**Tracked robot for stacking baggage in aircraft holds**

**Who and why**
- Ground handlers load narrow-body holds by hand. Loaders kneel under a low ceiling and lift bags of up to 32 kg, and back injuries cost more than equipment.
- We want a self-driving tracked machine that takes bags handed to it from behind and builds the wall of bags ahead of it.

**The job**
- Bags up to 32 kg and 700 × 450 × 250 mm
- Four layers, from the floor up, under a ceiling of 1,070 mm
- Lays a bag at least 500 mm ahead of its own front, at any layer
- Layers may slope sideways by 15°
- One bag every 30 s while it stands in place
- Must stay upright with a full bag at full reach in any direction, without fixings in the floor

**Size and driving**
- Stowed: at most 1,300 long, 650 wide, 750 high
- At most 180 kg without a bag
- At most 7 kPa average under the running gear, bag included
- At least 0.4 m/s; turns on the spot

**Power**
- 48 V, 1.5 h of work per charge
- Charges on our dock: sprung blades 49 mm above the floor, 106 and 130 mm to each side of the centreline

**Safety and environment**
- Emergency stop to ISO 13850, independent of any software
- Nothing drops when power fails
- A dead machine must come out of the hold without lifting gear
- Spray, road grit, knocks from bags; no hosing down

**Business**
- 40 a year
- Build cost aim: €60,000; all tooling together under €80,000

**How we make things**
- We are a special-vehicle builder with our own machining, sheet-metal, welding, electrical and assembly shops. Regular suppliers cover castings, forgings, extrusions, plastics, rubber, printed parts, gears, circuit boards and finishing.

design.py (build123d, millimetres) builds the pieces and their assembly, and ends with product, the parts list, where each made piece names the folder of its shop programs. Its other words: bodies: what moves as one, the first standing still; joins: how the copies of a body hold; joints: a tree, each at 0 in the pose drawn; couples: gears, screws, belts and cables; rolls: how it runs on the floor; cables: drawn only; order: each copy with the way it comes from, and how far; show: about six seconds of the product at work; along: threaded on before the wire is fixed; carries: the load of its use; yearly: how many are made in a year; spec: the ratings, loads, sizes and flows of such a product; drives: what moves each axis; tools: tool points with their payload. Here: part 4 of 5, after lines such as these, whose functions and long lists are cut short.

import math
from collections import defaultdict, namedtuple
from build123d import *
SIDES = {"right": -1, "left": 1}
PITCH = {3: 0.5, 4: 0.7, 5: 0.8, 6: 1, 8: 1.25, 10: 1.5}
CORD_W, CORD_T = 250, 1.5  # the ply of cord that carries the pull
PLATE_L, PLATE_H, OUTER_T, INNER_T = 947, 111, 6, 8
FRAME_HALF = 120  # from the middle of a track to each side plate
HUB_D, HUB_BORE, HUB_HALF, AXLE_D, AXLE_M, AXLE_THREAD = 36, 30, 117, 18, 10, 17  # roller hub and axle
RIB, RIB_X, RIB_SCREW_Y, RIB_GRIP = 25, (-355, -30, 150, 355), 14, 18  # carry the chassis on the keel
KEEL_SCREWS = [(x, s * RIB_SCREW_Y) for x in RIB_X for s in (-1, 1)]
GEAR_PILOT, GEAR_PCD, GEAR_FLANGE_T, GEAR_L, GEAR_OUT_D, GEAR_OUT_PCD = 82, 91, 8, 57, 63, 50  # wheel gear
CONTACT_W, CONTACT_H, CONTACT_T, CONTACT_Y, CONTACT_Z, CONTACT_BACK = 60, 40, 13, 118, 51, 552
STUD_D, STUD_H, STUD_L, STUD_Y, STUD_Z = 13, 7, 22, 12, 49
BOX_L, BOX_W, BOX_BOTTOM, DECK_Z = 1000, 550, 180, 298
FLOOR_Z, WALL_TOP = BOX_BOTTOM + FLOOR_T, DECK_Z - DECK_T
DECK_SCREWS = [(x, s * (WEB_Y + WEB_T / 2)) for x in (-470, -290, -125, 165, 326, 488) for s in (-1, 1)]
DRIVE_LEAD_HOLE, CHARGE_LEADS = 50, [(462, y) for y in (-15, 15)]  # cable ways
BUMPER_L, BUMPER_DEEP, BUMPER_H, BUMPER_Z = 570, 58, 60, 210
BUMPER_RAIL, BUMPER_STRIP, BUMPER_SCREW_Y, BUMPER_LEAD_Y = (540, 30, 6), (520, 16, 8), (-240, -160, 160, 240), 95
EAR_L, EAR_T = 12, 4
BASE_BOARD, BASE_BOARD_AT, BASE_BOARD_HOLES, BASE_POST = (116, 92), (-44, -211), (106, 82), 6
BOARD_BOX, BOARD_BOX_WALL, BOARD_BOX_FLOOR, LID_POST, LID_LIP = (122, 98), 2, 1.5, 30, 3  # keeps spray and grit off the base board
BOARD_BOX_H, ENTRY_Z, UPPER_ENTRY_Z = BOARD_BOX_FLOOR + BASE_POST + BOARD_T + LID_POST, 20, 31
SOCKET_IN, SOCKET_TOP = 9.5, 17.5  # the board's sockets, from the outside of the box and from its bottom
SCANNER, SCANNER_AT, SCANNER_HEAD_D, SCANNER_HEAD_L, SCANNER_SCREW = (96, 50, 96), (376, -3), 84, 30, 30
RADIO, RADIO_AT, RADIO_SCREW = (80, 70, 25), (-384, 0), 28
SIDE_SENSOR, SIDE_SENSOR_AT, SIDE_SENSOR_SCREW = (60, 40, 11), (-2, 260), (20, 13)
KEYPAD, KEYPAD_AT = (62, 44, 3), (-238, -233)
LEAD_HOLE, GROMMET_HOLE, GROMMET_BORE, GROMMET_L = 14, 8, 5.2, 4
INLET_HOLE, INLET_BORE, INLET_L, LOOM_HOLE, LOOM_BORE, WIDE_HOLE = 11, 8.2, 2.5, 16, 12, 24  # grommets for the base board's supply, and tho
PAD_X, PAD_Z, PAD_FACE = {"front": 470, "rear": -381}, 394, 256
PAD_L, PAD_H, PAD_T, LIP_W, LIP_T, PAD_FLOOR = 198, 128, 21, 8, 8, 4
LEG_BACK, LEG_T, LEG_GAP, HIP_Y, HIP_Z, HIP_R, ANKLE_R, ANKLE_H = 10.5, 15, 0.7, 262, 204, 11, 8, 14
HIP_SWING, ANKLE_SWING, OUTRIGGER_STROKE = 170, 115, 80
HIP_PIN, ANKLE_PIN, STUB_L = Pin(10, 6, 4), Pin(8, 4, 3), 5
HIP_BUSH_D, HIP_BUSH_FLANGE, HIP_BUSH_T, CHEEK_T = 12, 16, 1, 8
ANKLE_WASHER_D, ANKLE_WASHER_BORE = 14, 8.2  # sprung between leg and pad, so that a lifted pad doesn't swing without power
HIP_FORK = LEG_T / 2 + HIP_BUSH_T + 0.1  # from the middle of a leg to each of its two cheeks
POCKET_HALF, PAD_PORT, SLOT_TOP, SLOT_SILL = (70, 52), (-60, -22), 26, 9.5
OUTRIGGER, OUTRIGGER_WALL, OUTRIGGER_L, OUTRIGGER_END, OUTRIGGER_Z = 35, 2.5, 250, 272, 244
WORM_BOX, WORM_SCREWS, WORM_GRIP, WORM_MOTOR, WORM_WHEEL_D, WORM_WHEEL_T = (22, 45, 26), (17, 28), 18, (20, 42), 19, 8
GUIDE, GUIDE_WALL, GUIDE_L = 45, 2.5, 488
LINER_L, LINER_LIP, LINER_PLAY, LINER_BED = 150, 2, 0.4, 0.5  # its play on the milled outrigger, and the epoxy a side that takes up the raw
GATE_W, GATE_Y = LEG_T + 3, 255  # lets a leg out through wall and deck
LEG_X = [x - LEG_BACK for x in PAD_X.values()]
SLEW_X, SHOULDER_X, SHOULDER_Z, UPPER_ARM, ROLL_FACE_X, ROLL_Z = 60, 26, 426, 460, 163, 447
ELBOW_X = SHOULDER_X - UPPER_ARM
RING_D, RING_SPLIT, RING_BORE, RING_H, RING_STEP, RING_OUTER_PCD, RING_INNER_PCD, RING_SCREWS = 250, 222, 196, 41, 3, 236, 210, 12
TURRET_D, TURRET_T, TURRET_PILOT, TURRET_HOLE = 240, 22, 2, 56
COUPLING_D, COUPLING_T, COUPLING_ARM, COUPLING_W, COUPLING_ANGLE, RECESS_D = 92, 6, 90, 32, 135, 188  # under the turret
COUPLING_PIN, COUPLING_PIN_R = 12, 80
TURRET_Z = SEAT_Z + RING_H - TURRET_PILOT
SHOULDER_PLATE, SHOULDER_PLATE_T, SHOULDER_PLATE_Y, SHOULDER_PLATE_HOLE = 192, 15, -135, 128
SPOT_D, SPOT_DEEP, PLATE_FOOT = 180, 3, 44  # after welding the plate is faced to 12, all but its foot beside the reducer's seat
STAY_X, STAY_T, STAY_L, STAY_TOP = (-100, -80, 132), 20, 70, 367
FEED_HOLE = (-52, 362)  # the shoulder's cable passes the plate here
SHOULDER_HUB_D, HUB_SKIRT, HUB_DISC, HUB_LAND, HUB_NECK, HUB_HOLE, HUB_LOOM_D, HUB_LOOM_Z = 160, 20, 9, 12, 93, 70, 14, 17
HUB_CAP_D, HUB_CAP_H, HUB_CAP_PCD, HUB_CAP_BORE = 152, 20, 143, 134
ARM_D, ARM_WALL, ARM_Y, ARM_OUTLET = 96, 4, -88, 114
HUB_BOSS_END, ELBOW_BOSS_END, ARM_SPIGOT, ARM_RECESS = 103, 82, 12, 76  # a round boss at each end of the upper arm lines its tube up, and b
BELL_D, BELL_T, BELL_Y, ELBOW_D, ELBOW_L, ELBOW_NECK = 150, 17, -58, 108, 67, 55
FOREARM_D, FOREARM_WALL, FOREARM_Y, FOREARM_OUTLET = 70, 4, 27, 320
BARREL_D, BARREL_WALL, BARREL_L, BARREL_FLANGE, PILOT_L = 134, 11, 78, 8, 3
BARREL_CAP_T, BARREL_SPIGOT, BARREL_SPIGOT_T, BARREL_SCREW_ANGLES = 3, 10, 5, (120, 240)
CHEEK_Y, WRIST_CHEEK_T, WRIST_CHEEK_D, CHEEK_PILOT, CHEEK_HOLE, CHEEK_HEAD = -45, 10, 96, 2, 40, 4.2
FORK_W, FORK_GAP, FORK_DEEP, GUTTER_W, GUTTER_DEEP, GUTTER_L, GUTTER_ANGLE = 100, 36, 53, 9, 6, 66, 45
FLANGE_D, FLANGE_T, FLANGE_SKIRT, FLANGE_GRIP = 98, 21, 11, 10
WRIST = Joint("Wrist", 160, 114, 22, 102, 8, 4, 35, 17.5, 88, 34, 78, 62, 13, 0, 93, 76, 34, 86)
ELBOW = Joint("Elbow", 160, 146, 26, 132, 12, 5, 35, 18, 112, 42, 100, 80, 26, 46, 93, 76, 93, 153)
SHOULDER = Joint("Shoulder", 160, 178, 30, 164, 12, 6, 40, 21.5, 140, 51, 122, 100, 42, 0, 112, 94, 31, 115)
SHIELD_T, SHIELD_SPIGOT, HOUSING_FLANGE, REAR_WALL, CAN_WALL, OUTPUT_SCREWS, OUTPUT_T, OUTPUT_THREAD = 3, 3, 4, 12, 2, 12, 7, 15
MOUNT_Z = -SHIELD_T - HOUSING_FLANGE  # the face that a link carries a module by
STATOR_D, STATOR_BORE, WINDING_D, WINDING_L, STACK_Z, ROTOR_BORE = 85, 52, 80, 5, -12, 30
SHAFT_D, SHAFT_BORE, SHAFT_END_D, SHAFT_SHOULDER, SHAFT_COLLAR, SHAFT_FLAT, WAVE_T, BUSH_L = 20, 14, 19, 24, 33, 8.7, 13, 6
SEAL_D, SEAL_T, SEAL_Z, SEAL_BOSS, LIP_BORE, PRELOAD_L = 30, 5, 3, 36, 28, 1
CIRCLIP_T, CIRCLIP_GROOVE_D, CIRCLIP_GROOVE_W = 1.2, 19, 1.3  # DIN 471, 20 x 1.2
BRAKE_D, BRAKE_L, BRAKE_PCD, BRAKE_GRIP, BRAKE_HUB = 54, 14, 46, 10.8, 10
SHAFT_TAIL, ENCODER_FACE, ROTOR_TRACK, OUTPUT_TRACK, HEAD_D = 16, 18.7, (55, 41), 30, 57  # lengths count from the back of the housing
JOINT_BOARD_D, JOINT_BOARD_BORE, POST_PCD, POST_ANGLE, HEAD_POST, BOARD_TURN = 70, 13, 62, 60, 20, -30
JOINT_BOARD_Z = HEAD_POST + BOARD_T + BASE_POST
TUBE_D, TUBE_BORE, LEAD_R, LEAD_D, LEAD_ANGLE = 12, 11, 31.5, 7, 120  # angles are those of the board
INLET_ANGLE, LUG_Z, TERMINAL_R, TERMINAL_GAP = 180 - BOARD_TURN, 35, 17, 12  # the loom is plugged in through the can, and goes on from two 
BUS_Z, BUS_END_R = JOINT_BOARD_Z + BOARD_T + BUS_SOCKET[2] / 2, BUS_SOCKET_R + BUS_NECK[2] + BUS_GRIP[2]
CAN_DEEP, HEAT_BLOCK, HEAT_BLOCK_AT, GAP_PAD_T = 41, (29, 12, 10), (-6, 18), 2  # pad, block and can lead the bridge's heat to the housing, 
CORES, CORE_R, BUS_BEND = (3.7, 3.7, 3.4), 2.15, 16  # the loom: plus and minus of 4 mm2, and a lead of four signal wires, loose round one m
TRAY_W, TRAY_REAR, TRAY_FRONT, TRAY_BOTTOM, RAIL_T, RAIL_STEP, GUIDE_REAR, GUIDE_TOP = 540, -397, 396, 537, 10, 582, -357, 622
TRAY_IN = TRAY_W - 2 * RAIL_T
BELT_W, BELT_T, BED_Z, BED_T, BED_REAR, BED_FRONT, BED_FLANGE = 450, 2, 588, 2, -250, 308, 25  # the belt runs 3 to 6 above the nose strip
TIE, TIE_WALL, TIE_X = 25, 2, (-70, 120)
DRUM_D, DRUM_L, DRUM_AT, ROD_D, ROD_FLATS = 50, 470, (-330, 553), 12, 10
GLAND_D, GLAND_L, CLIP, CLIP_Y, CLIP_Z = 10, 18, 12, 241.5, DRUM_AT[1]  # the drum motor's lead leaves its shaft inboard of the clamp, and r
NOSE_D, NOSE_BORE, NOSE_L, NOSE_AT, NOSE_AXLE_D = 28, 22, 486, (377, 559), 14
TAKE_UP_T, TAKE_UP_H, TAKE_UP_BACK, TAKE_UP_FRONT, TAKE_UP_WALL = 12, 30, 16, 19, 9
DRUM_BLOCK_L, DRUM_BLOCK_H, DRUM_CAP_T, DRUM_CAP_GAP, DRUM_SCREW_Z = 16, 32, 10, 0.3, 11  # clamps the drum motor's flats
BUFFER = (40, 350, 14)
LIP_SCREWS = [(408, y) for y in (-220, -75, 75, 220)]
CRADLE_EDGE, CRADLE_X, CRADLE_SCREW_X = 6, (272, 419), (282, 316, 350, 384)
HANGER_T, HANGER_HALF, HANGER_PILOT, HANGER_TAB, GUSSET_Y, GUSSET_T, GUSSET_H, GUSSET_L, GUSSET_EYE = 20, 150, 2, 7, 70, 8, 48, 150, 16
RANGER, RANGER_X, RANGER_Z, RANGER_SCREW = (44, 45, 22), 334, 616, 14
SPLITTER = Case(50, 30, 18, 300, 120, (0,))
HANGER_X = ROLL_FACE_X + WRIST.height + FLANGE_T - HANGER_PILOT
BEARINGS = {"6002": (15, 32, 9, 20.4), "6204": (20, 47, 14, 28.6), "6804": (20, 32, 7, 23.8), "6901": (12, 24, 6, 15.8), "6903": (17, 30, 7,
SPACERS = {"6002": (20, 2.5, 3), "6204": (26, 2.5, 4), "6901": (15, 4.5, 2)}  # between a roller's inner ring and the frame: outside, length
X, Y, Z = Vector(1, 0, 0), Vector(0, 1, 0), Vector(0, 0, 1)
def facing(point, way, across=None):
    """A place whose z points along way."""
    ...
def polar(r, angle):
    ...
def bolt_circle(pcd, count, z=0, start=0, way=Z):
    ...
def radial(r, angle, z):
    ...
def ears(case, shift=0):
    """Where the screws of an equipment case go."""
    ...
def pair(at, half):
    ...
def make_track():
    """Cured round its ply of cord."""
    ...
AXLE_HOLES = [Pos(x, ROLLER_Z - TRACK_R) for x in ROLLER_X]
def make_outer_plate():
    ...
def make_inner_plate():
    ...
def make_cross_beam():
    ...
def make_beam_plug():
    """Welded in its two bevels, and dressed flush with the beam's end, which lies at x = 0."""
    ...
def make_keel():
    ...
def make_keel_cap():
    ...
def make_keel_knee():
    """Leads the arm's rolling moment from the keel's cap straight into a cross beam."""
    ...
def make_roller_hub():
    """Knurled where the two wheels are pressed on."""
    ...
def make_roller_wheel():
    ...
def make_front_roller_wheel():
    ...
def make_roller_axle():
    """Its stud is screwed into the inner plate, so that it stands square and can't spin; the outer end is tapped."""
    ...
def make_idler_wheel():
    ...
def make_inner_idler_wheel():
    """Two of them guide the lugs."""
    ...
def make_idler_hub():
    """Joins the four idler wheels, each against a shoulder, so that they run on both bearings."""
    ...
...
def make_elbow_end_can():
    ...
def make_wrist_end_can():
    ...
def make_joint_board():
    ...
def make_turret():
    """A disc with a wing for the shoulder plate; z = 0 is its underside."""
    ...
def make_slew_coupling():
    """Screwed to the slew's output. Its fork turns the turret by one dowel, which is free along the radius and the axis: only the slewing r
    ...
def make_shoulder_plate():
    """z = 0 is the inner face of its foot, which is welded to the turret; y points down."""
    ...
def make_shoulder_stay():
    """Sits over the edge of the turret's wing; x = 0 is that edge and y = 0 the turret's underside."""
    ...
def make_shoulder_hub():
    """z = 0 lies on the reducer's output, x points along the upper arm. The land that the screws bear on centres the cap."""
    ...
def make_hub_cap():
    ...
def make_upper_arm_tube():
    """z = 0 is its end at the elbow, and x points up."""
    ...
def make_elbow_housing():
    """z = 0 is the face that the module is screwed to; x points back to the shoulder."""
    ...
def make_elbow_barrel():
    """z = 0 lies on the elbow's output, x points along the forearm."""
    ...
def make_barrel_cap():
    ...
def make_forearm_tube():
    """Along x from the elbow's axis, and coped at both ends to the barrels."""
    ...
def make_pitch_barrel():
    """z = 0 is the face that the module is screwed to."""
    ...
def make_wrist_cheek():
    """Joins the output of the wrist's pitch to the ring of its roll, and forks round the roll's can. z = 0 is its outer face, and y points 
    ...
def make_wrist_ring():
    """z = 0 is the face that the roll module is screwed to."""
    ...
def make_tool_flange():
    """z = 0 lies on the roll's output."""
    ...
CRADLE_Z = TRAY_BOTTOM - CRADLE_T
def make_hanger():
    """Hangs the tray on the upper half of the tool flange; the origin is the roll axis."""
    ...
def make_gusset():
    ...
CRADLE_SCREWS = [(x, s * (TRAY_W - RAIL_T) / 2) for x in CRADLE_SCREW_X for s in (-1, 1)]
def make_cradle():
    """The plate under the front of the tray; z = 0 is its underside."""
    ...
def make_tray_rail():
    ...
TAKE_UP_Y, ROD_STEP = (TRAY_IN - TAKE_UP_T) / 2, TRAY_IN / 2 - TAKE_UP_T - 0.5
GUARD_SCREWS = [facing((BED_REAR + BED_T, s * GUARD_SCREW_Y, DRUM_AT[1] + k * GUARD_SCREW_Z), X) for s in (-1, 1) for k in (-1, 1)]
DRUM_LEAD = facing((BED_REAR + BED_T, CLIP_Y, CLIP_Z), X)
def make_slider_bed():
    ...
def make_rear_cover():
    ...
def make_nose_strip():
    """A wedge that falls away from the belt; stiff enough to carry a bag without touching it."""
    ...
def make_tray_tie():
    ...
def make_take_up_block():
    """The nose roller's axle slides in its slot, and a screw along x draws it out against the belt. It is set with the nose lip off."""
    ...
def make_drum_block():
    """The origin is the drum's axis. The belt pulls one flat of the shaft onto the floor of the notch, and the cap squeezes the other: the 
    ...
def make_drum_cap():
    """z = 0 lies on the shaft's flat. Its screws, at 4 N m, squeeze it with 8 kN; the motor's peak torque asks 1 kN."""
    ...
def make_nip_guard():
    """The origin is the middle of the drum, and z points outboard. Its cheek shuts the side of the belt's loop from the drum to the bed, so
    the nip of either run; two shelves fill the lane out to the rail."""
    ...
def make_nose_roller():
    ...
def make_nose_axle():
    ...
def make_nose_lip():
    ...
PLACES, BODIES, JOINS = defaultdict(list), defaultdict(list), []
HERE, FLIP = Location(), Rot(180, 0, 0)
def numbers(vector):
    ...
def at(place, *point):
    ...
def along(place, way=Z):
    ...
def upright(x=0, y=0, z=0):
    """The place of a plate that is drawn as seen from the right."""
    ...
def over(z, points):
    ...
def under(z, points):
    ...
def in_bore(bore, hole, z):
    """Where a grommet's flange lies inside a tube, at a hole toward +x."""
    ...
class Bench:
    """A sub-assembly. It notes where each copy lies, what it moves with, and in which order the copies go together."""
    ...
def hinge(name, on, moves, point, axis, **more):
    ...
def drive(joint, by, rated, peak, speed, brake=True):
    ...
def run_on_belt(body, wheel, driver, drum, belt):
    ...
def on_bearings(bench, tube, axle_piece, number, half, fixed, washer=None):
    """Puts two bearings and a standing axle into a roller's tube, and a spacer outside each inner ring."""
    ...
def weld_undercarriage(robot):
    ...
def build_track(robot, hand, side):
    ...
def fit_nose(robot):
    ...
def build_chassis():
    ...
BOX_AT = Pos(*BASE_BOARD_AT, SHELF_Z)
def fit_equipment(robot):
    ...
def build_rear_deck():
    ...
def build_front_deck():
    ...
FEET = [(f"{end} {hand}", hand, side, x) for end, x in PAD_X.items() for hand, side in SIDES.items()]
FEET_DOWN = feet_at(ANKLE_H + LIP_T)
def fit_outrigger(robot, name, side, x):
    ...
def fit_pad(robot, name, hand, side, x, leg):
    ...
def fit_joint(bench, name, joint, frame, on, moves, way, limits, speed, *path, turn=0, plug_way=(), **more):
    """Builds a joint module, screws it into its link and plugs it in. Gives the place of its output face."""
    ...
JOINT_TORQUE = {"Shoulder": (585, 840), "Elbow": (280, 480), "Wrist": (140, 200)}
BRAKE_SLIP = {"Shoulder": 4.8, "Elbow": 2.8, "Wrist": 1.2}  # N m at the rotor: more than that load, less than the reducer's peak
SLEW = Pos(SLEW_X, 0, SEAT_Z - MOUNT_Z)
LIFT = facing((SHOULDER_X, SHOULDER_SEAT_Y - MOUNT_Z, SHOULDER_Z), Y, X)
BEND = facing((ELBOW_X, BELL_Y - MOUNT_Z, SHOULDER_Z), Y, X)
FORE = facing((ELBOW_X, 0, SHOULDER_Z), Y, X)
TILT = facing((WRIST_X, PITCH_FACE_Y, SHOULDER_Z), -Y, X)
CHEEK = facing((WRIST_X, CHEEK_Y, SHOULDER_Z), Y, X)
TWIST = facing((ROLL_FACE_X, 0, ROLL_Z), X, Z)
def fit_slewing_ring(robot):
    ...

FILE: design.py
def fit_turret(robot):
    turret, disc_at = Bench("turret", "turret"), Pos(SLEW_X, 0, TURRET_Z)
    disc = turret.put("Turret", disc_at)
    plate = turret.put("Shoulder plate", LIFT * Pos(0, 0, MOUNT_Z + SPOT_DEEP), -30 * Y, weld=disc)
    stays = [turret.put("Shoulder stay", facing((x, SHOULDER_PLATE_Y, TURRET_Z), X, Y), 220 * Z, weld=disc) for x in STAY_X]
    JOINS.extend([stay, other, "weld"] for stay, other in zip(stays, (stays[1], plate, plate)))
    turret.put("Dowel 12x20", disc_at * Pos(*polar(COUPLING_PIN_R, COUPLING_ANGLE), TURRET_PILOT), 60 * Z, press=disc)
    turret.grommet(upright(FEED_HOLE[0], SHOULDER_PLATE_Y - SHOULDER_PLATE_T, FEED_HOLE[1]), plate, "Long grommet")
    robot.mount(turret, 60 * Z)
    robot.screws("Screw M6x16", [disc_at * p for p in bolt_circle(RING_INNER_PCD, RING_SCREWS, TURRET_T - 16, 180 / RING_SCREWS)], body="turret")


def fit_upper_arm(robot):
    face = fit_joint(robot, "shoulder", SHOULDER, LIFT, "turret", "upper arm", Y, [0, 184], 30, 110 * Y, 220 * Z, turn=180,
                     after={**FEET_DOWN, "slew": -20, "elbow": 180, "wrist pitch": 5})  # straight ahead, the scanner ends it at 180
    arm, end = Bench("upper arm", "upper arm"), facing((ELBOW_X + ELBOW_BOSS_END, ARM_Y, SHOULDER_Z), X, Z)
    tube = arm.put("Upper arm tube", end)
    arm.put("Shoulder hub", face, 30 * X, weld=tube)
    arm.put("Elbow housing", BEND * Pos(0, 0, MOUNT_Z), -30 * X, weld=tube)
    arm.grommet(end * radial(ARM_D / 2, 0, ARM_OUTLET - ELBOW_BOSS_END), tube, "Loom grommet")
    robot.mount(arm, 90 * Y, 200 * Z)
    robot.screws("Screw M6x25", [face * p for p in output_screws(SHOULDER, HUB_LAND)], body=arm.body)
    robot.put("Hub cap", face * Pos(0, 0, HUB_DISC), 40 * Y, body=arm.body)
    robot.screws("Countersunk screw M3x25", [face * p for p in bolt_circle(HUB_CAP_PCD, 3, HUB_DISC + HUB_CAP_H, 60)], body=arm.body)


def fit_forearm(robot):
    face = fit_joint(robot, "elbow", ELBOW, BEND, "upper arm", "forearm", -Y, [0, 180], 45, 180 * Y)
    arm = Bench("forearm", "forearm")
    barrel = arm.put("Elbow barrel", face)
    tube = arm.put("Forearm tube", FORE * Pos(0, 0, FOREARM_Y), 40 * X, weld=barrel)
    arm.put("Pitch barrel", TILT * Pos(0, 0, MOUNT_Z), 40 * X, weld=tube)
    arm.grommet(FORE * in_bore(BARREL_D - 2 * BARREL_WALL, WIDE_HOLE, FOREARM_Y), barrel, "Wide grommet")
    arm.grommet(FORE * Pos(FOREARM_OUTLET, 0, FOREARM_Y + FOREARM_D / 2), tube, "Loom grommet")

    # Forearm and wrist stay inside the circle that the tray rolls round. The tray's tail lies over the elbow, which ends the pitch at 9 degrees nose up
    raised = {"shoulder": 90, "elbow": 150}
    fit_joint(arm, "wrist pitch", WRIST, TILT, "forearm", "wrist", Y, [-9, 120], 60, -150 * Y, after=raised)
    yoke = Bench("yoke", "wrist")
    cheek = yoke.put("Wrist cheek", CHEEK)
    yoke.put("Wrist ring", TWIST * Pos(0, 0, MOUNT_Z), 30 * X, weld=cheek)
    arm.mount(yoke, -30 * Y)
    arm.screws("Screw M4x12", [CHEEK * p for p in output_screws(WRIST, CHEEK_HEAD, -Z)], body="wrist")

    flange = fit_joint(arm, "wrist roll", WRIST, TWIST, "wrist", "tray", X, [-90, 90], 60, 130 * X, turn=-90, after={**raised, "wrist pitch": 60})
    arm.put("Tool flange", flange, 30 * X, body="tray")
    arm.screws("Screw M4x20", [flange * p for p in output_screws(WRIST, FLANGE_GRIP)[OUTPUT_SCREWS // 2 + 1:]], body="tray")

    robot.mount(arm, 20 * Y, 200 * Z)
    robot.screws("Screw M5x16", [face * p for p in output_screws(ELBOW, BARREL_FLANGE)], 100, arm.body)
    robot.put("Barrel cap", face * Pos(0, 0, BARREL_L), 30 * Y, body=arm.body)
    for angle in BARREL_SCREW_ANGLES:
        robot.screws("Button screw M3x16", [face * radial(BARREL_D / 2, angle, BARREL_L - BARREL_SPIGOT / 2)], 30, arm.body)


def fit_tray(robot):
    tray, rail_y = Bench("tray", "tray"), (TRAY_W - RAIL_T) / 2
    bed = tray.put("Slider bed")
    ties = [tray.put("Tray tie", upright(x, 0, BED_Z - BED_T - TIE / 2), -40 * Z, weld=bed) for x in TIE_X]
    rails = [tray.put("Tray rail", upright(0, s * rail_y), s * 30 * Y, weld=[bed, *ties]) for s in SIDES.values()]
    tray.put("Nose strip", HERE, 60 * Z, weld=rails)
    cover = tray.put("Rear cover", HERE, -90 * X, weld=rails)
    for x, tie in zip(TIE_X, ties):
        tray.put("Cable clip", Pos(x, CLIP_Y, BED_Z - BED_T - TIE), -30 * Z, glue=tie)
    take_ups = [facing((NOSE_AT[0], s * TAKE_UP_Y, NOSE_AT[1]), Y, X) for s in SIDES.values()]
    for side, place, rail in zip(SIDES.values(), take_ups, rails):
        tray.put("Take-up block", place, -60 * Z, weld=rail)
        tray.put("Drum block", upright(DRUM_AT[0], side * TAKE_UP_Y, DRUM_AT[1]), -60 * Z, weld=rail)
        tray.put("Nip guard", facing((DRUM_AT[0], 0, DRUM_AT[1]), side * Y, X), -70 * Z)
    tray.screws("Tapping screw 2.9x13", GUARD_SCREWS)
    tray.grommet(DRUM_LEAD, bed)

    drum_at, nose_at = upright(DRUM_AT[0], 0, DRUM_AT[1]), upright(NOSE_AT[0], 0, NOSE_AT[1])
    motor = tray.unit([-30 * X, -70 * Z], ("Drum motor", drum_at), ("Drum shell", drum_at, "drum"))
    for side in SIDES.values():
        cap = facing((DRUM_AT[0] - ROD_FLATS / 2, side * TAKE_UP_Y, DRUM_AT[1]), -X, Z)
        tray.put("Drum cap", cap, -50 * Z)
        tray.screws("Screw M5x20", [cap * p for p in over(DRUM_CAP_T, pair((0, 0), DRUM_SCREW_Z))], 30)
    nose = Bench("nose roller", "nose roller", nose_at)
    roller = nose.put("Nose roller")
    on_bearings(nose, roller, "Nose axle", "6901", NOSE_L / 2, "tray")
    tray.mount(nose, -25 * X, -70 * Z)
    tray.screws("Countersunk screw M4x30", [place * facing((TAKE_UP_FRONT, 0, 0), X) for place in take_ups])
    belt = tray.copy("Belt")
    tray.steps.append({"put": [belt], "in_place": "wound"})  # threaded round the rollers, and spliced there
    hinge("belt", "tray", "drum", drum_at.position, Y)
    hinge("nose roller", "tray", "nose roller", nose_at.position, Y)
    run_on_belt("nose roller", roller, "belt", motor[1], belt)
    drive("belt", motor, 6.5, 13, 990)

    cradle, hanger_at = Bench("cradle", "tray"), facing((HANGER_X, 0, ROLL_Z), X, Y)
    plate = cradle.put("Cradle", Pos(0, 0, CRADLE_Z))
    hanger = cradle.put("Hanger", hanger_at, -30 * Z, weld=plate)
    gussets = [cradle.put("Gusset", upright(HANGER_X + HANGER_T, side * GUSSET_Y, CRADLE_Z), -100 * Z, weld=[plate, hanger]) for side in SIDES.values()]
    cradle.grommet(upright(HANGER_X + HANGER_T + GUSSET_EYE, GUSSET_Y - GUSSET_T / 2, CRADLE_Z - GUSSET_EYE), gussets[1], "Long grommet")
    cradle.put("Splitter box", Pos(SPLITTER.x, SPLITTER.y, CRADLE_Z) * FLIP, -60 * Z)
    cradle.screws("Screw M4x10", under(CRADLE_Z - EAR_T, ears(SPLITTER)))
    tray.mount(cradle, -40 * Z)
    tray.put("Nose lip", HERE, 40 * X)
    tray.screws("Countersunk screw M5x16", under(TRAY_BOTTOM - CRADLE_EDGE, CRADLE_SCREWS))
    tray.screws("Countersunk screw M5x20", under(CRADLE_Z, LIP_SCREWS))
    tray.put("Bag buffer", Pos(TRAY_REAR + BUFFER[0] / 2, 0, RAIL_STEP + BED_T), 60 * Z, glue=cover)
    tray.put("Range sensor", Pos(RANGER_X, TRAY_IN / 2, GUIDE_TOP), 30 * Z)
    tray.screws("Screw M3x8", over(GUIDE_TOP + EAR_T, pair((RANGER_X, rail_y), RANGER_SCREW)))
    robot.mount(tray, 10 * X, 200 * Z)
    robot.screws("Screw M4x40", [hanger_at * p for p in output_screws(WRIST, HANGER_T - 9)[:OUTPUT_SCREWS // 2 + 1]], 80, "tray")


def build_robot():
    robot = Bench("robot", "base")
    weld_undercarriage(robot)
    fit_nose(robot)
    for hand, side in SIDES.items():
        build_track(robot, hand, side)
    robot.mount(build_chassis(), 80 * Z)
    robot.screws("Screw M8x40", over(FLOOR_Z + RIB_GRIP, KEEL_SCREWS), 120)
    fit_equipment(robot)
    legs = [fit_outrigger(robot, name, side, x) for name, _, side, x in FEET]
    fit_slewing_ring(robot)
    robot.mount(build_rear_deck(), 180 * Z)
    robot.mount(build_front_deck(), 180 * Z)
    robot.screws("Countersunk screw M4x12", over(DECK_Z, DECK_SCREWS))
    fit_turret(robot)
    fit_upper_arm(robot)
    fit_forearm(robot)
    for foot, leg in zip(FEET, legs):
        fit_pad(robot, *foot, leg)
    fit_tray(robot)
    return robot.steps


ORDER = build_robot()


# ---------------------------------------------------------------- harness
# Cables are threaded through their grommets first, and get their plugs and lugs afterwards. In the chassis they are tied to webs and ribs.
# Each joint module is wired and shut on the bench, with its length of loom hanging from the hollow shaft. That is threaded through the next link, and its crimped
# contacts are pushed into the next module's plug. A module comes out whole once it is unplugged, and those contacts are drawn again.

def cable(d, *route, finish="black rubber"):
    """The route lists corners, and before them the body that they move with. Each corner becomes a bend of three diameters' radius."""
    corners = []
    for item in route:
        if isinstance(item, str):
            body = item
        else:
            corners.append((body, Vector(item)))
    ways = [(b[1] - a[1]).normalized() for a, b in zip(corners, corners[1:])]
    through = [(*corners[0], ways[0])]
    for (body, corner), before, after in zip(corners[1:], ways, ways[1:]):
        cut = 3.05 * d * math.tan(math.radians(before.get_angle(after)) / 2)
        through += [(body, corner - before * cut, before), (body, corner + after * cut, after)] if cut > 0.5 else [(body, corner, after)]
    through.append((*corners[-1], ways[-1]))
    return {"d": d, "finish": finish, "through": [[body, numbers(point), numbers(way)] for body, point, way in through]}


def loom(up, *route):
    """The arm's three cores side by side, with the signal lead starting on top. They are torsion-rated and lie loose, untwisted at the middle of each joint's range.
    They are tied only at board and plug, so that a joint's turn spreads over the whole run to the next one, through grommets that they slide in."""
    points = [Vector(item) for item in route if not isinstance(item, str)]
    ways = [(b - a).normalized() for a, b in zip(points, points[1:])]
    cores = []
    for k, d in enumerate(CORES, 1):
        beside = up.rotate(Axis((0, 0, 0), ways[0]), 120 * k) * CORE_R
        corners = [points[0] + beside]
        for point, before, after in zip(points[1:], ways, ways[1:] + ways[-1:]):
            mitre = beside - before * beside.dot(before + after) / before.dot(before + after)
            corners.append(point + mitre)
            beside = mitre - after * mitre.dot(after)
        cores.append(cable(d, *[item if isinstance(item, str) else corners.pop(0) for item in route]))
    return cores


def bus_in(frame, joint):
    """The back of a module's plug."""
    return (frame * inlet(joint, BUS_END_R)).position


def bus_out(frame, joint, on, moves, *route, past=-5):
    """From the board's terminals through the hollow shaft, and on along the route."""
    level = back_z(joint) - LUG_Z
    return loom(-along(frame), on, at(frame, 3 - TERMINAL_R, 0, level), at(frame, 0, 0, level), moves, at(frame, 0, 0, joint.height + past), *route)


def joint_leads(frame, joint, on):
    hole, back = frame * lead_hole(joint), frame * behind(joint)
    return [cable(4, on, at(hole, 0, 0, -REAR_WALL - joint.room - 1), at(hole, 0, 0, JOINT_BOARD_Z)),
            cable(2, on, at(back, BRAKE_D / 2 + 1, 0, 4), at(back, LEAD_R, 0, JOINT_BOARD_Z))]


def arm_harness():
    shoulder, elbow, pitch, roll = (bus_in(frame, joint) for frame, joint in ((LIFT, SHOULDER), (BEND, ELBOW), (TILT, WRIST), (TWIST, WRIST)))
    hub_y, outlet, clear = at(LIFT, 0, 0, SHOULDER.height + HUB_LOOM_Z).Y, ELBOW_X + ARM_OUTLET, ELBOW_D / 2 + 10
    shoulder_x, elbow_x = shoulder.X - BUS_BEND, elbow.X - BUS_BEND
    eye, box = (HANGER_X + HANGER_T + GUSSET_EYE, CRADLE_Z - GUSSET_EYE), CRADLE_Z - SPLITTER.h / 2
    gutter = [at(CHEEK, *polar(r, GUTTER_ANGLE), 1.5) for r in (CHEEK_HOLE / 2 + 10, GUTTER_L + 14)]
    return [
        *bus_out(SLEW, WRIST, "base", "turret", (SLEW_X, 0, 352), (FEED_HOLE[0], 0, FEED_HOLE[1] - 2), (FEED_HOLE[0], -100, FEED_HOLE[1]), (FEED_HOLE[0], -170, FEED_HOLE[1]),
                 (shoulder_x, -205, SHOULDER_Z), (shoulder_x, shoulder.Y, SHOULDER_Z), shoulder),
        *bus_out(LIFT, SHOULDER, "turret", "upper arm", (SHOULDER_X, hub_y, SHOULDER_Z), (-130, hub_y, SHOULDER_Z), (outlet, ARM_Y, SHOULDER_Z), (outlet, ARM_Y, SHOULDER_Z + clear + 4),
                 (ELBOW_X - 26, ARM_Y - 6, SHOULDER_Z + clear), (ELBOW_X - clear, ARM_Y - 6, SHOULDER_Z + 26), (elbow_x, ARM_Y - 40, SHOULDER_Z),
                 (elbow_x, elbow.Y, SHOULDER_Z), elbow),
        *bus_out(BEND, ELBOW, "upper arm", "forearm", at(FORE, 0, 0, FOREARM_Y), at(FORE, FOREARM_OUTLET, 0, FOREARM_Y), at(FORE, FOREARM_OUTLET, 0, pitch.Y), pitch),
        *bus_out(TILT, WRIST, "forearm", "wrist", *gutter, (roll.X, 0, gutter[1].Z), roll, past=WRIST_CHEEK_T - CHEEK_PILOT + 0.5),
        *bus_out(TWIST, WRIST, "wrist", "tray", (eye[0], 0, ROLL_Z), (eye[0], 0, eye[1]), (eye[0], SPLITTER.y, eye[1]), (SPLITTER.x - SPLITTER.l / 2, SPLITTER.y, box - 2)),
        cable(5, "tray", (SPLITTER.x - 12, SPLITTER.y + SPLITTER.w / 2, box), (SPLITTER.x - 12, 190, box), (220, CLIP_Y, box), (150, CLIP_Y, CLIP_Z), (DRUM_AT[0] + GLAND_L, CLIP_Y, CLIP_Z)),
        cable(3, "tray", (SPLITTER.x, SPLITTER.y + SPLITTER.w / 2, box), (SPLITTER.x, 255, box), (245, 255, box), (245, 255, 546), (RANGER_X, 257, 546), (RANGER_X, 258, RANGER_Z),
              finish="white plastic"),
        *joint_leads(SLEW, WRIST, "base"), *joint_leads(LIFT, SHOULDER, "turret"), *joint_leads(BEND, ELBOW, "upper arm"),
        *joint_leads(TILT, WRIST, "forearm"), *joint_leads(TWIST, WRIST, "wrist"),
    ]


def from_board(name, past):
    """From a socket on the base board through the grommet beside it, and so far past the box."""
    place = BOX_AT * ENTRIES[name][0]
    return "base", at(place, 0, 0, -SOCKET_IN), at(place, 0, 0, past)


def across_board(name, x, inside):
    """From a socket of the back row over the board to the safety controller."""
    place, y = BOX_AT * ENTRIES[name][0], BOARD_BOX[1] / 2 - SOCKET_IN
    return cable(3, "base", at(BOX_AT, x, y, SOCKET_TOP), at(BOX_AT, x, y, UPPER_ENTRY_Z), at(place, 0, 0, -inside), at(place, 0, 0, 15))

def base_harness():
    slew = bus_in(SLEW, WRIST)
    slew_x = slew.X - BUS_BEND
    power = [
        cable(8, "base", (-110, 125, 250), (-110, 195, 250), (-50, 195, 250), (-50, 195, 220)),  # battery to main fuse
        cable(8, "base", (-140, 125, 250), (-140, 218, 250), (-50, 218, 250), (-50, 218, 220)),  # battery to minus bar
        cable(8, "base", (0, 207, 208), (30, 207, 208)),  # main fuse to main switch
        cable(8, "base", (16, 241, 226), (30, 241, 226)),  # rescue socket to main switch
        cable(8, "base", (-16, 235, 208), (-16, 230, 208)),  # rescue socket to minus bar
        cable(4, "base", (30, 225, 212), (0, 225, 212)),  # main switch back to the two small fuses
        cable(8, "base", (80, 206, 230), (110, 206, 230)),  # main switch to contactor
        cable(8, "base", (135, 178, 244), (135, 178, 278), (-25, 190, 278), (-25, 190, 220)),  # contactor back to the drives' fuses
        cable(5, "base", (160, 178, 212), (320, 178, 212)),  # contactor to brake chopper
        cable(5, "base", (-20, 180, 196), (-20, 152, 196), (250, 152, 205), (250, 100, 205)),  # to the converter
        cable(6, "base", (-60, 222, 208), (-90, 222, 208)),  # to each track controller
        cable(6, "base", (-40, 230, 208), (-40, 259, 208), (-198, 259, 208), (-225, 236, 208)),
        cable(10, "base", (-150, 170, 224), (-150, 170, 281), (-442, 225, 281), (-442, 135, 245), (-442, -15, 232), (-442, -15, 116)),  # to the right track
        cable(10, "base", (-325, 190, 200), (-455, 190, 200), (-455, 15, 232), (-455, 15, 116)),  # to the left track
        *loom(Z, "base", (slew_x, 180, slew.Z), (slew_x, 0, slew.Z), slew)[:2],  # to the arm
        cable(7, *from_board("supply", 75), (150, -80, 236), (228, -75, 236), (228, -38, 236), (228, -8, 207), (228, 20, 207)),  # converter to base board
        *[cable(4, "base", (CONTACT_BACK - 11, s * (CONTACT_Y + STUD_Y), STUD_Z + 2), (CONTACT_BACK - 11, s * 15, STUD_Z + 2), (*lead, STUD_Z + 2), (*lead, 217),
                (400, s * 15, 217), (340, s * 15, 226), (205, s * 62, 226), (-92, s * 62, 226)) for s, lead in zip(SIDES.values(), CHARGE_LEADS)],  # charging studs to battery
    ]
    safety = [
        cable(4, "base", (428, 233, 286), (365, 233, 286), (365, 190, 250), (365, -150, 250), (120, -150, 256), (120, -200, 262), (98, -200, 262)),  # stop button
        cable(4, "base", (*SCANNER_AT, DECK_Z), (*SCANNER_AT, 257), (SCANNER_AT[0], -157, 257), (128, -157, 264), (128, -212, 262), (98, -212, 262)),
        cable(3, "base", (506, BUMPER_LEAD_Y, BUMPER_Z), (390, BUMPER_LEAD_Y, BUMPER_Z), (390, -148, BUMPER_Z), (350, -148, 218), (122, -148, 218), (122, -240, 250), (98, -240, 250)),
        cable(3, "base", (-506, -BUMPER_LEAD_Y, BUMPER_Z), (-470, -BUMPER_LEAD_Y, BUMPER_Z), (-470, -146, 214), (-300, -146, 214), (-260, -150, 266), (55, -150, 266), (55, -186, 262)),
        cable(3, "base", (RADIO_AT[0] + 4, 0, DECK_Z), (RADIO_AT[0] + 4, 0, 283), (-330, -30, 283), (-330, -100, 250), (-330, -153, 250), (-270, -153, 278), (70, -153, 282),
              (70, -205, 282), (70, -205, 270)),  # the radio's stop channel
        cable(3, "base", (*KEYPAD_AT, DECK_Z), (*KEYPAD_AT, 283), (42, KEYPAD_AT[1], 283), (42, KEYPAD_AT[1], 270)),
        cable(3, "base", (80, -186, 250), (80, -166, 250), (140, -166, 250), (140, 100, 244), (140, 165, 232)),  # to the contactor's coil
        cable(4, "base", (-35, 180, 214), (-35, -100, 218), (25, -110, 224), (25, -160, 238), (38, -186, 238)),  # the safe line, from its fuse
        cable(CORES[2], "base", (40, -186, 246), (36, -110, 243), (slew_x, -70, slew.Z + CORE_R), (slew_x, 0, slew.Z + CORE_R), slew + Z * CORE_R),  # safe line and CAN to the arm
        cable(4, "base", (47, -186, 238), (42, -115, 234), (-48, -90, 236), (-48, 155, 236), (-70, 174, 212), (-90, 174, 212)),  # and to the tracks
        cable(4, "base", (-190, 180, 212), (-225, 180, 212)),
    ]
    signals = [
        cable(4, *from_board("computer", 15)),
        cable(4, *from_board("safety", 15)),  # 24 V, the pads' pressures, and the state of the stops
        across_board("CAN", -41.5, 50), across_board("rear feet", -27.5, 40), across_board("front feet", 29.5, 23),
        cable(4, "base", (RADIO_AT[0] - 2, 0, DECK_Z), (RADIO_AT[0] - 2, 0, 276), (-344, -30, 276), (-336, -100, 244), (-336, -180, 244), (-240, -200, 250)),
        cable(3, *from_board("right sensor", 15)),
        cable(3, *from_board("left sensor", 260), (10, 150, 252), (10, BOX_W / 2, 246)),
        cable(3, *from_board("pump", 11), (28, -150, 254), (60, -150, 254), (95, -153, 229), (290, -153, 229), (310, -167, 234)),
        cable(4, *from_board("valves", 36), (-44, -100, 260), (20, -95, 260), (130, -95, 241), (215, -95, 245), (215, 170, 240), (215, 200, 226)),
    ]
    hoses = [cable(6, "base", (275, -215, 250), (235, -215, 250), finish="blue plastic"),
             cable(6, "base", (218, -180, 210), (280, -150, 210), (280, -90, 210), finish="blue plastic"),
             cable(6, "base", (280, -50, 234), (280, 170, 232), (280, 200, 224), finish="blue plastic")]
    return power + safety + signals + hoses


HOSE_WAYS = {  # from the valve block to the bay of each foot
    "front left": [(280, 230, 234), (280, 230, 255)],
    "rear left": [(200, 245, 234), (200, 245, 286), (-270, 245, 286)],
    "front right": [(268, 210, 234), (268, 210, 256), (268, 100, 256), (397, -60, 264)],
    "rear right": [(240, 210, 234), (240, 210, 252), (240, -145, 252), (200, -145, 289), (-280, -145, 289), (-330, -165, 258)],
}


def foot_harness(name, hand, side, x):
    """The bus runs from the ram to the hip and on to the ankle. Lead and hose roll out in loops under the guide, pass between the cheeks,
    climb the inner face of the leg, and have a loop each in the pad."""
    leg_x, beam, hip, body = x - LEG_BACK, f"{name} outrigger", f"{name} leg", f"{name} pad"
    inward, gear_x, gear_y = -math.copysign(1, x), leg_x - HIP_FORK - CHEEK_T - WORM_BOX[0] / 2, HIP_Y + HIP_R - WORM_BOX[1]
    lead_x, hose_x, port_x, lane = leg_x + 52 * inward, leg_x + 62 * inward, x + PAD_PORT[0], PAD_FACE + LIP_T + 12

    def on_side(*points):
        return [(a, side * b, c) for a, b, c in points]

    def climb(dx, z):
        return hip, *on_side((leg_x + dx, GATE_Y + 3, 216), (leg_x + dx, GATE_Y + 3, DECK_Z + 1), (leg_x + dx, lane, 326), (leg_x + dx, lane, z)), body

    return [
        cable(3, "base", *on_side((leg_x + 6 * inward, 7, 240), (lead_x, 7, 240), (lead_x, 220, 236), (lead_x, 220, 209), (lead_x, 155, 209)),
              beam, *on_side((gear_x, 155, 209), (gear_x, gear_y, 209))),
        cable(3, beam, *on_side((gear_x, gear_y, 199), (gear_x, 203, 199), (leg_x + 4, 203, 205), (leg_x + 4, 232, 216)), *climb(4, 357),
              *on_side((x + 50, lane, 356.5), (x + 50, lane, 375.5), (x + 15, lane, 377.5))),
        cable(4, "base", *HOSE_WAYS[name], *on_side((hose_x, 230, 255), (hose_x, 230, 216), (hose_x, 165, 216)), beam, *on_side((leg_x - 4, 165, 216)), *climb(-4, 358),
              *on_side((port_x + 20, lane - 1, 358), (port_x + 26, lane - 1, PAD_Z + 44), (port_x, lane - 1, PAD_Z + 44), (port_x, lane - 1, PAD_Z + PAD_PORT[1] + 6)), finish="blue plastic"),
    ]


def ram_harness():
    """One bus lead from the safety controller's relays to each guide tube, and a link between its two rams."""
    front, rear = LEG_X
    return [cable(3, "base", (85, -195, 270), (85, -195, 282), (130, -162, 282), (300, -162, 282), (350, -162, 244), (350, -40, 244), (400, -3, 248), (front - 6, -6, 248)),
            cable(3, "base", (56, -195, 270), (56, -195, 286), (20, -158, 286), (-420, -158, 280), (-450, -158, 250), (-450, -3, 250), (rear - 6, -6, 248)),
            *[cable(3, "base", (x, -5, OUTRIGGER_Z), (x, 5, OUTRIGGER_Z)) for x in LEG_X]]


CABLES = base_harness() + arm_harness() + ram_harness() + [lead for foot in FEET for lead in foot_harness(*foot)]


# ---------------------------------------------------------------- what each piece is

ALLOY, SHEET, STEEL, ACETAL = "aluminium 6061-T6", "aluminium 5052-H32", "steel C45", "acetal (POM)"
WHITE, PALE, SILVER, DARK, BLACK = "#e6e7ea paint", "#c3c6ce paint", "#9a9fab paint", "#55565c paint", "#303033 paint"
YELLOW, BLUE, RED = "#f2c75c plastic", "#accbea plastic", "#e0302e plastic"
MADE = {
    (ALLOY, WHITE): ["Keel", "Keel cap", "Keel knee", "Cross beam", "Beam plug", "Inner plate", "Outer plate", "Tray rail", "Tray tie", "Take-up block", "Nose strip",
                     "Drum block", "Cradle", "Hanger", "Gusset"],
    (SHEET, WHITE): ["Slider bed", "Rear cover"],
    (ALLOY, PALE): ["Turret", "Shoulder plate", "Shoulder stay", "Hub cap", "Tool flange"],
    (ALLOY, SILVER): ["Elbow housing"],
    (SHEET, PALE): ["Shelf"],
    (ALLOY, DARK): ["Floor", "Side wall", "End wall", "Long web", "Cross web", "Slew seat", "Guide tube", "Floor rib", "Front deck", "Rear deck", "Leg", "Right pad", "Left pad",
                    "Shoulder hub", "Upper arm tube", "Elbow barrel", "Barrel cap", "Forearm tube", "Pitch barrel", "Nose roller", "Idler wheel",
                    "Inner idler wheel", *[f"{size} end can" for size in JOINT_TORQUE]],
    (ALLOY, BLACK): ["Wrist cheek", "Wrist ring"],
    (ALLOY, "#f2c75c paint"): ["Rescue handle"],
    (ALLOY, "aluminium"): ["Roller hub", "Idler hub", "Motor mount", "Sprocket", "Bumper rail", "Outrigger", "Hip cheek", "Heat block",
                           *[f"{size} {piece}" for size in JOINT_TORQUE for piece in ("motor housing", "end shield")]],
    ("stainless steel 304", "stainless steel"): [f"{size} cable tube" for size in JOINT_TORQUE],
    ("aluminium 7075-T6", "aluminium"): ["Roller axle", "Nose axle"],
    ("aluminium 7075-T6", "black anodised aluminium"): ["Idler axle"],
    (STEEL, "zinc steel"): ["Stub shaft", "Hip pin", "Ankle pin"],
    ("alloy steel 42CrMo4", "blackened steel"): ["Slew coupling"],
    ("structural steel S355", BLACK): ["Contact bar"],
    ("structural steel S355", "zinc steel"): ["Drum cap", "Bearing retainer"],
    (STEEL, "blackened steel"): [f"{size} rotor shaft" for size in JOINT_TORQUE],
    (STEEL, SILVER): ["Tow tongue"],
    ("copper", "copper"): ["Contact stud"],
    (ACETAL, "black plastic"): ["Track scraper", "Contact block"],
    (ACETAL, "white plastic"): ["Nose lip"],
    ("PA12", "#55565c plastic"): ["Right pad cover", "Left pad cover"],
    ("PA12", YELLOW): ["Stop box"],
    ("PA12", "white plastic"): ["Nip guard"],
    ("PA12", "#4d5a55 plastic"): ["Board box", "Board lid"],
    ("TPU", YELLOW): ["Roller wheel", "Front roller wheel"],
    ("rubber NR", "black rubber"): ["Track"],
    ("foam", "black rubber"): ["Pad lip"],
    ("rubber EPDM", "#e6e7ea plastic"): ["Bag buffer"],
    ("foam", "#d9d9d6 plastic"): ["Bumper"],
    ("FR4", "green plastic"): ["Joint board", "Base board"],
}
STANDARDS = {"Screw": "ISO4762", "Countersunk screw": "ISO10642", "Button screw": "ISO7380", "Set screw": "ISO4026", "Tapping screw": "TAPPING",
             "Nut": "ISO4032", "Dowel": "ISO2338", "Inner ring": "BEARING", "Outer ring": "BEARING"}


def threads(m, deep, places, male=False, pitch=None):
    return [{"male": male, "d": m, "pitch": pitch or PITCH[m], "from": numbers(place.position), "to": numbers(at(place, 0, 0, -deep))} for place in places]


def bought(what, material, finish, grams, *tapped):
    return {"bought": what, "material": material, "finish": finish, "grams": grams, **({"threads": sum(tapped, [])} if tapped else {})}


def reducer(joint, size, grams):
    what = f"strain wave reducer, hollow hat type, size {size}, {joint.ratio}:1, with crossed roller bearing"
    return {f"{joint.name} flexspline": bought(what, "steel", "steel", grams[0]),
            f"{joint.name} reducer output": bought(what, "steel", "steel", grams[1], threads(joint.m, OUTPUT_THREAD, output_screws(joint, joint.height))),
            f"{joint.name} wave generator": bought(what, "steel", "steel", grams[2])}


def brake(joint):
    what = f"spring-applied pin brake 24 V 10 W, with a star wheel that slips at {BRAKE_SLIP[joint.name]} N m"
    return {f"{joint.name} brake": bought(what, "steel", "blackened steel", 150), f"{joint.name} brake disc": bought(what, "steel", "steel", 30)}


def standoff(height, grams):
    return bought(f"hex standoff M3 x {height}, male and female", "brass", "brass", grams, threads(3, 6, [HERE], male=True), threads(3, min(height - 0.5, 8), [Pos(0, 0, height)]))


def frameless(joint, watts, torque, grams):
    what = f"frameless servo motor {STATOR_D} x {joint.stack}, 48 V {watts} W, {torque} N m"
    return {f"{joint.name} stator": bought(what, "steel", "copper", grams[0]), f"{joint.name} rotor": bought(what, "steel", "steel", grams[1])}


TRACK_DRIVE = "servo wheel drive 48 V 400 W with 50:1 planetary gearbox, encoder, and brake with hand release"
RAM = f"self-locking linear bus actuator 24 V 15 W, 600 N at 10 mm/s, holds 1200 N, stroke {OUTRIGGER_STROKE}"
WORM = "bus servo motor 24 V 15 W with self-locking worm gear, 5 N m, slip clutch at 8 N m, and encoder on its hexagon output"
SERVO = "bus servo 24 V 10 W, 1.5 N m"
DRUM = f"drum motor 48 V 150 W with built-in driver, safe torque off and spring-applied brake, {DRUM_D} x {DRUM_L}, 0.45 m/s, shaft with flats"
STOP = "emergency stop button 22 mm, twist release, two NC contacts 24 V 3 A"
SLEWING_RING = f"four-point slewing ring {RING_BORE} x {RING_D} x {RING_H}, aluminium with steel races, sealed"
MAIN = "main changeover switch 1-0-2, 48 V 100 A, rotary, takes a padlock"
BUS_CONNECTOR = "keyed hybrid connector 48 V with two contacts of 40 A and four signal contacts"
BOUGHT = {
    "Track drive": bought(TRACK_DRIVE, "steel", "black paint", 3000),
    "Track drive output": bought(TRACK_DRIVE, "steel", "steel", 400, threads(6, 14, bolt_circle(GEAR_OUT_PCD, 6))),
    "Low head screw M10x20": bought("DIN 7984 M10x20 low head cap screw", "steel", "zinc steel", 19, threads(10, 20, [HERE], male=True)),
    "Battery": bought("LiFePO4 battery 48 V 20 Ah with protection, thermistor and charge switch, 60 A", "ABS", "black plastic", 9300),
    "Fuse block": bought("fuse block 58 V with minus bar, six separate ways: 60, 40, 20, 20, 10 and 5 A", "PA6", "black plastic", 180),
    "Main switch": bought(MAIN, "PA6", "black plastic", 200), "Main switch knob": bought(MAIN, "PA6", RED, 12),
    "Rescue socket": bought("keyed two-pole battery socket 48 V 50 A, touch-proof, in a box with dust flap and 50 A fuse", "PA6", "black plastic", 90),
    "Brake chopper": bought("brake chopper 48 V with resistor, cuts in at 58 V, 1500 W peak", "aluminium", "black paint", 400),
    "Contactor": bought("DC contactor 48 V 100 A with pre-charge, coil 24 V 4 W", "PA6", "black plastic", 300),
    "Converter": bought("DC converter 48 V to 24 V 300 W", "aluminium", "aluminium", 450),
    "Track controller": bought("three-phase inverter 48 V 15 A, 30 A peak, with CAN, and a safe input that feeds its gates and brake output", "aluminium", "black paint", 350),
    "Computer": bought("fanless computer 24 V 25 W with inertial unit", "aluminium", WHITE, 600),
    "Safety controller": bought("two-channel safety controller 24 V 4 W, with force-guided relay outputs of 6 A, whose two coil feeds have terminals of their own", "PA6", RED, 180),
    "Vacuum pump": bought("diaphragm vacuum pump 24 V 40 W, 30 l/min", "aluminium", "black paint", 1000),
    "Water trap": bought("vacuum filter with water trap and float", "PC", "black plastic", 110),
    "Vacuum tank": bought("vacuum tank 0.5 l with check valve", "aluminium", BLACK, 250),
    "Valve block": bought("four 3/2 vacuum valves 24 V 2 W that vent when switched on or pressed by hand, each with a check valve and a pressure sensor", "aluminium", "aluminium", 450),
    "Scanner": bought("safety laser scanner 24 V 5 W", "PC", YELLOW, 650, threads(4, 8, under(0, pair((0, 0), SCANNER_SCREW)))),
    "Radio": bought("radio modem with safety stop channel 24 V 3 W", "PC", BLUE, 130, threads(4, 8, under(0, pair((0, 0), RADIO_SCREW)))),
    "Side sensor": bought("flat distance sensor 24 V 1 W", "PC", BLUE, 40, threads(4, 8, under(0, pair((0, SIDE_SENSOR_SCREW[1]), SIDE_SENSOR_SCREW[0])))),
    "Range sensor": bought("time-of-flight range sensor 48 V 3 W, CAN", "aluminium", "#7c7f86 paint", 70),
    "Keypad": bought("self-adhesive brake release keypad 24 V, hold to run, two channels", "PC", YELLOW, 10),
    "Bumper switch": bought("safety edge strip 24 V, 520 long", "rubber", "black rubber", 70),
    "Splitter box": bought("cable splitter 48 V with CAN terminator, two outlets fused at 5 and 1 A", "PA6", "white plastic", 35),
    "Stop switch": bought(STOP, "PA6", YELLOW, 30, threads(22, 12, [HERE], male=True, pitch=1)),
    "Stop button": bought(STOP, "PA6", RED, 12),
    "Stop switch nut": bought("panel nut M22x1", "PA6", "black plastic", 2, threads(22, 5, [Pos(0, 0, 5)], pitch=1)),
    "Ram": bought(RAM, "aluminium", "aluminium", 220),
    "Ram rod": bought(RAM, "steel", "steel", 75),
    "Hip gearmotor": bought(WORM, "aluminium", WHITE, 170),
    "Hip output": bought(WORM, "steel", "steel", 25),
    "Hip bush": bought(f"flanged sintered bronze bush {HIP_PIN.d} x {HIP_BUSH_D} x {CHEEK_T + HIP_BUSH_T}", "phosphor bronze", "bronze", 3),
    "Glide liner": bought(f"glide sleeve of nylon with MoS2 and a stop lip, etched for bonding, for telescoping square tubes of {GUIDE} and {OUTRIGGER}, {LINER_L} long", "PA6", "black plastic", 48),
    "Ankle servo": bought(SERVO, "aluminium", "black paint", 70),
    "Servo output": bought(SERVO, "steel", "steel", 4),
    "Ankle washer": bought(f"wave spring washer {ANKLE_WASHER_BORE} x {ANKLE_WASHER_D}, 60 N at {LEG_GAP}", "spring steel", "blackened steel", 0.2),
    "Vacuum elbow": bought("push-in elbow M5 for 4 mm hose", "brass", "nickel", 6, threads(5, PAD_FLOOR - 0.5, [HERE], male=True)),
    "Slewing ring outer": bought(SLEWING_RING, "aluminium", SILVER, 1350),
    "Slewing ring inner": bought(SLEWING_RING, "aluminium", SILVER, 1200, threads(6, 15, bolt_circle(RING_INNER_PCD, RING_SCREWS, RING_H, 180 / RING_SCREWS))),
    **reducer(SHOULDER, 40, (1650, 1800, 550)), **reducer(ELBOW, 32, (950, 1050, 300)), **reducer(WRIST, 25, (450, 500, 160)),
    **frameless(SHOULDER, 600, 4.7, (830, 305)), **frameless(ELBOW, 400, 2.9, (530, 190)), **frameless(WRIST, 300, 1.4, (290, 100)),
    **brake(SHOULDER), **brake(ELBOW), **brake(WRIST),
    "Rotor encoder ring": bought(f"encoder ring {SHAFT_END_D} x {ROTOR_TRACK[0]}, multipole nonius track of 64 pole pairs on a steel carrier", "steel", "blackened steel", 42),
    "Output encoder ring": bought(f"encoder ring {TUBE_D} x {OUTPUT_TRACK}, multipole nonius track of 32 pole pairs on a steel carrier", "steel", "blackened steel", 8),
    "Encoder head": bought("dual absolute encoder head 3.3 V for two nonius rings, SPI", "FR4", "green plastic", 9),
    "Wave spring": bought(f"wave spring washer for a bearing of 32, 2.2 high, 60 N at {PRELOAD_L}", "spring steel", "blackened steel", 0.6),
    "Circlip": {**bought(f"DIN 471 circlip {SHAFT_D} x {CIRCLIP_T}", "spring steel", "blackened steel", 1.3), "flexible": True},
    "Bus socket": bought(f"{BUS_CONNECTOR}, right-angle socket for a board", "PA6", "black plastic", 4),
    "Bus plug": bought(f"{BUS_CONNECTOR}, latching plug with removable crimp contacts and cable clamp", "PA6", "black plastic", 8),
    "Gap pad": bought(f"soft insulating thermal pad of silicone, 6 W/mK, {HEAT_BLOCK[0]} x {HEAT_BLOCK[1]} x {GAP_PAD_T}", "silicone rubber", "grey rubber", 2),
    "Grommet": bought(f"cable grommet for a hole of {GROMMET_HOLE}", "rubber", "black rubber", 0.3),
    "Inlet grommet": bought(f"cable grommet for a hole of {INLET_HOLE}", "rubber", "black rubber", 0.3),
    "Loom grommet": bought(f"cable grommet for a hole of {LOOM_HOLE}", "rubber", "black rubber", 0.7),
    "Long grommet": bought(f"cable grommet for a hole of {LOOM_HOLE}, {SHOULDER_PLATE_T} long", "rubber", "black rubber", 1.5),
    "Wide grommet": bought(f"cable grommet for a hole of {WIDE_HOLE}", "rubber", "black rubber", 5),
    "Floor grommet": bought(f"cable grommet for a hole of {DRIVE_LEAD_HOLE}", "rubber", "black rubber", 3),
    "Lead grommet": bought(f"sleeve grommet for a hole of {LEAD_D}", "rubber", "black rubber", 0.3),
    "Cable clip": bought("self-adhesive cable clip for 5 mm", "PA6", "white plastic", 1.5),
    "Tube bush": bought(f"sintered bronze bush {TUBE_D} x {SHAFT_BORE} x {BUSH_L}", "phosphor bronze", "bronze", 2),
    **{f"Spacer {number}": bought(f"spacer ring {BEARINGS[number][0]} x {d} x {t}", "steel", "steel", grams) for number, (d, t, grams) in SPACERS.items()},
    "Shaft seal": bought("radial shaft seal 20 x 30 x 5", "rubber NBR", "black rubber", 3),
    "Axle washer": bought(f"spacer ring {AXLE_M + 0.5} x 20 x {FRAME_HALF - HUB_HALF}", "steel", "zinc steel", 5),
    "Track cord": bought(f"aramid cord ply {CORD_W} x {CORD_T}, rubberised and wound endless", "fabric", "black rubber", 980),
    "Long standoff": standoff(HEAD_POST, 4), "Short standoff": standoff(BASE_POST, 1), "Lid standoff": standoff(LID_POST, 6),
    "Drum motor": bought(DRUM, "steel", "steel", 2000),
    "Drum shell": bought(DRUM, "aluminium", "aluminium", 470),
    "Belt": bought(f"conveyor belt, grip-top PVC on fabric, {BELT_W} x {BELT_T}, spliced endless", "rubber", "#38383a rubber", 1600),
}
PIECES = {name: {"folder": name.lower().replace(" ", "_").replace("-", "_"), "material": material, "finish": finish} for (material, finish), names in MADE.items() for name in names}
PIECES["Roller axle"]["threads"] = threads(AXLE_M, INNER_T, [Pos(0, 0, -FRAME_HALF)], male=True)
PIECES["Inner plate"]["threads"] = threads(AXLE_M, INNER_T, AXLE_HOLES)
PIECES.update(BOUGHT)
PIECES.update({name: {"bought": f"{STANDARDS[name.rpartition(' ')[0]]} {name.rpartition(' ')[2]}"} for name in PLACES if name not in PIECES})
for name in ("Screw M4x20", "Screw M4x40", "Screw M6x16", "Screw M6x25", "Screw M3x8", "Countersunk screw M5x16", "Countersunk screw M5x20", "Countersunk screw M4x30"):
    PIECES[name]["finish"] = "zinc steel"


def copies(name, piece):
    return [place * piece for place in PLACES[name]]


def reach(slew, shoulder, elbow, tilt=0, roll=0):
    """tilt: how far the tray's nose points down."""
    return {"slew": slew, "shoulder": shoulder, "elbow": elbow, "wrist pitch": elbow - shoulder + tilt, "wrist roll": roll}


if __name__ == "__main__":
    assembly = Compound(children=[
        *copies("Keel", make_keel()),  # Keel
        *copies("Keel cap", make_keel_cap()),  # Keel cap
        *copies("Keel knee", make_keel_knee()),  # Keel knee
        *copies("Cross beam", make_cross_beam()),  # Cross beam
        *copies("Inner plate", make_inner_plate()),  # Inner plate
        *copies("Beam plug", make_beam_plug()),  # Beam plug
        *copies("Motor mount", make_motor_mount()),  # Motor mount
        *copies("Sprocket", make_sprocket()),  # Sprocket
        *copies("Stub shaft", make_stub_shaft()),  # Stub shaft
        *copies("Roller hub", make_roller_hub()),  # Roller hub
        *copies("Roller wheel", make_roller_wheel()),  # Roller wheel
        *copies("Front roller wheel", make_front_roller_wheel()),  # Front roller wheel
        *copies("Roller axle", make_roller_axle()),  # Roller axle
        *copies("Idler hub", make_idler_hub()),  # Idler hub
        *copies("Idler wheel", make_idler_wheel()),  # Idler wheel
        *copies("Inner idler wheel", make_inner_idler_wheel()),  # Inner idler wheel
        *copies("Idler axle", make_idler_axle()),  # Idler axle
        *copies("Track", make_track()),  # Track
        *copies("Outer plate", make_outer_plate()),  # Outer plate
        *copies("Tow tongue", make_tow_tongue()),  # Tow tongue
        *copies("Contact bar", make_contact_bar()),  # Contact bar
        *copies("Contact block", make_contact_block()),  # Contact block
        *copies("Contact stud", make_contact_stud()),  # Contact stud
        *copies("Floor", make_floor()),  # Floor
        *copies("Long web", make_long_web()),  # Long web
        *copies("Cross web", make_cross_web()),  # Cross web
        *copies("Floor rib", make_floor_rib()),  # Floor rib
        *copies("Slew seat", make_slew_seat()),  # Slew seat
        *copies("Guide tube", make_guide_tube()),  # Guide tube
        *copies("End wall", make_end_wall()),  # End wall
        *copies("Side wall", make_side_wall()),  # Side wall
        *copies("Track scraper", make_track_scraper()),  # Track scraper
        *copies("Bumper rail", make_bumper_rail()),  # Bumper rail
        *copies("Bumper", make_bumper()),  # Bumper
        *copies("Shelf", make_shelf()),  # Shelf
        *copies("Base board", make_base_board()),  # Base board
        *copies("Board box", make_board_box()),  # Board box
        *copies("Board lid", make_board_lid()),  # Board lid
        *copies("Outrigger", make_outrigger()),  # Outrigger
        *copies("Hip cheek", make_hip_cheek()),  # Hip cheek
        *copies("Hip pin", make_hip_pin()),  # Hip pin
        *copies("Leg", make_leg()),  # Leg
        *copies("Wrist motor housing", make_wrist_motor_housing()),  # Wrist motor housing
        *copies("Wrist rotor shaft", make_wrist_rotor_shaft()),  # Wrist rotor shaft
        *copies("Wrist end shield", make_wrist_end_shield()),  # Wrist end shield
        *copies("Bearing retainer", make_bearing_retainer()),  # Bearing retainer
        *copies("Wrist cable tube", make_wrist_cable_tube()),  # Wrist cable tube
        *copies("Joint board", make_joint_board()),  # Joint board
        *copies("Heat block", make_heat_block()),  # Heat block
        *copies("Slew coupling", make_slew_coupling()),  # Slew coupling
        *copies("Rear deck", make_rear_deck()),  # Rear deck
        *copies("Rescue handle", make_rescue_handle()),  # Rescue handle
        *copies("Front deck", make_front_deck()),  # Front deck
        *copies("Stop box", make_stop_box()),  # Stop box
        *copies("Turret", make_turret()),  # Turret
        *copies("Shoulder plate", make_shoulder_plate()),  # Shoulder plate
        *copies("Shoulder stay", make_shoulder_stay()),  # Shoulder stay
        *copies("Shoulder motor housing", make_shoulder_motor_housing()),  # Shoulder motor housing
        *copies("Shoulder rotor shaft", make_shoulder_rotor_shaft()),  # Shoulder rotor shaft
        *copies("Shoulder end shield", make_shoulder_end_shield()),  # Shoulder end shield
        *copies("Shoulder cable tube", make_shoulder_cable_tube()),  # Shoulder cable tube
        *copies("Shoulder end can", make_shoulder_end_can()),  # Shoulder end can
        *copies("Upper arm tube", make_upper_arm_tube()),  # Upper arm tube
        *copies("Shoulder hub", make_shoulder_hub()),  # Shoulder hub
        *copies("Elbow housing", make_elbow_housing()),  # Elbow housing
        *copies("Hub cap", make_hub_cap()),  # Hub cap
        *copies("Elbow motor housing", make_elbow_motor_housing()),  # Elbow motor housing
        *copies("Elbow rotor shaft", make_elbow_rotor_shaft()),  # Elbow rotor shaft
        *copies("Elbow end shield", make_elbow_end_shield()),  # Elbow end shield
        *copies("Elbow cable tube", make_elbow_cable_tube()),  # Elbow cable tube
        *copies("Elbow end can", make_elbow_end_can()),  # Elbow end can
        *copies("Elbow barrel", make_elbow_barrel()),  # Elbow barrel
        *copies("Forearm tube", make_forearm_tube()),  # Forearm tube
        *copies("Pitch barrel", make_pitch_barrel()),  # Pitch barrel
        *copies("Wrist end can", make_wrist_end_can()),  # Wrist end can
        *copies("Wrist cheek", make_wrist_cheek()),  # Wrist cheek
        *copies("Wrist ring", make_wrist_ring()),  # Wrist ring
        *copies("Tool flange", make_tool_flange()),  # Tool flange
        *copies("Barrel cap", make_barrel_cap()),  # Barrel cap
        *copies("Right pad", make_right_pad()),  # Right pad
        *copies("Pad lip", make_pad_lip()),  # Pad lip
        *copies("Right pad cover", make_right_pad_cover()),  # Right pad cover
        *copies("Ankle pin", make_ankle_pin()),  # Ankle pin
        *copies("Left pad", make_left_pad()),  # Left pad
        *copies("Left pad cover", make_left_pad_cover()),  # Left pad cover
        *copies("Slider bed", make_slider_bed()),  # Slider bed
        *copies("Tray tie", make_tray_tie()),  # Tray tie
        *copies("Tray rail", make_tray_rail()),  # Tray rail
        *copies("Nose strip", make_nose_strip()),  # Nose strip
        *copies("Rear cover", make_rear_cover()),  # Rear cover
        *copies("Take-up block", make_take_up_block()),  # Take-up block
        *copies("Drum block", make_drum_block()),  # Drum block
        *copies("Drum cap", make_drum_cap()),  # Drum cap
        *copies("Nip guard", make_nip_guard()),  # Nip guard
        *copies("Nose roller", make_nose_roller()),  # Nose roller
        *copies("Nose axle", make_nose_axle()),  # Nose axle
        *copies("Cradle", make_cradle()),  # Cradle
        *copies("Hanger", make_hanger()),  # Hanger
        *copies("Gusset", make_gusset()),  # Gusset
        *copies("Nose lip", make_nose_lip()),  # Nose lip
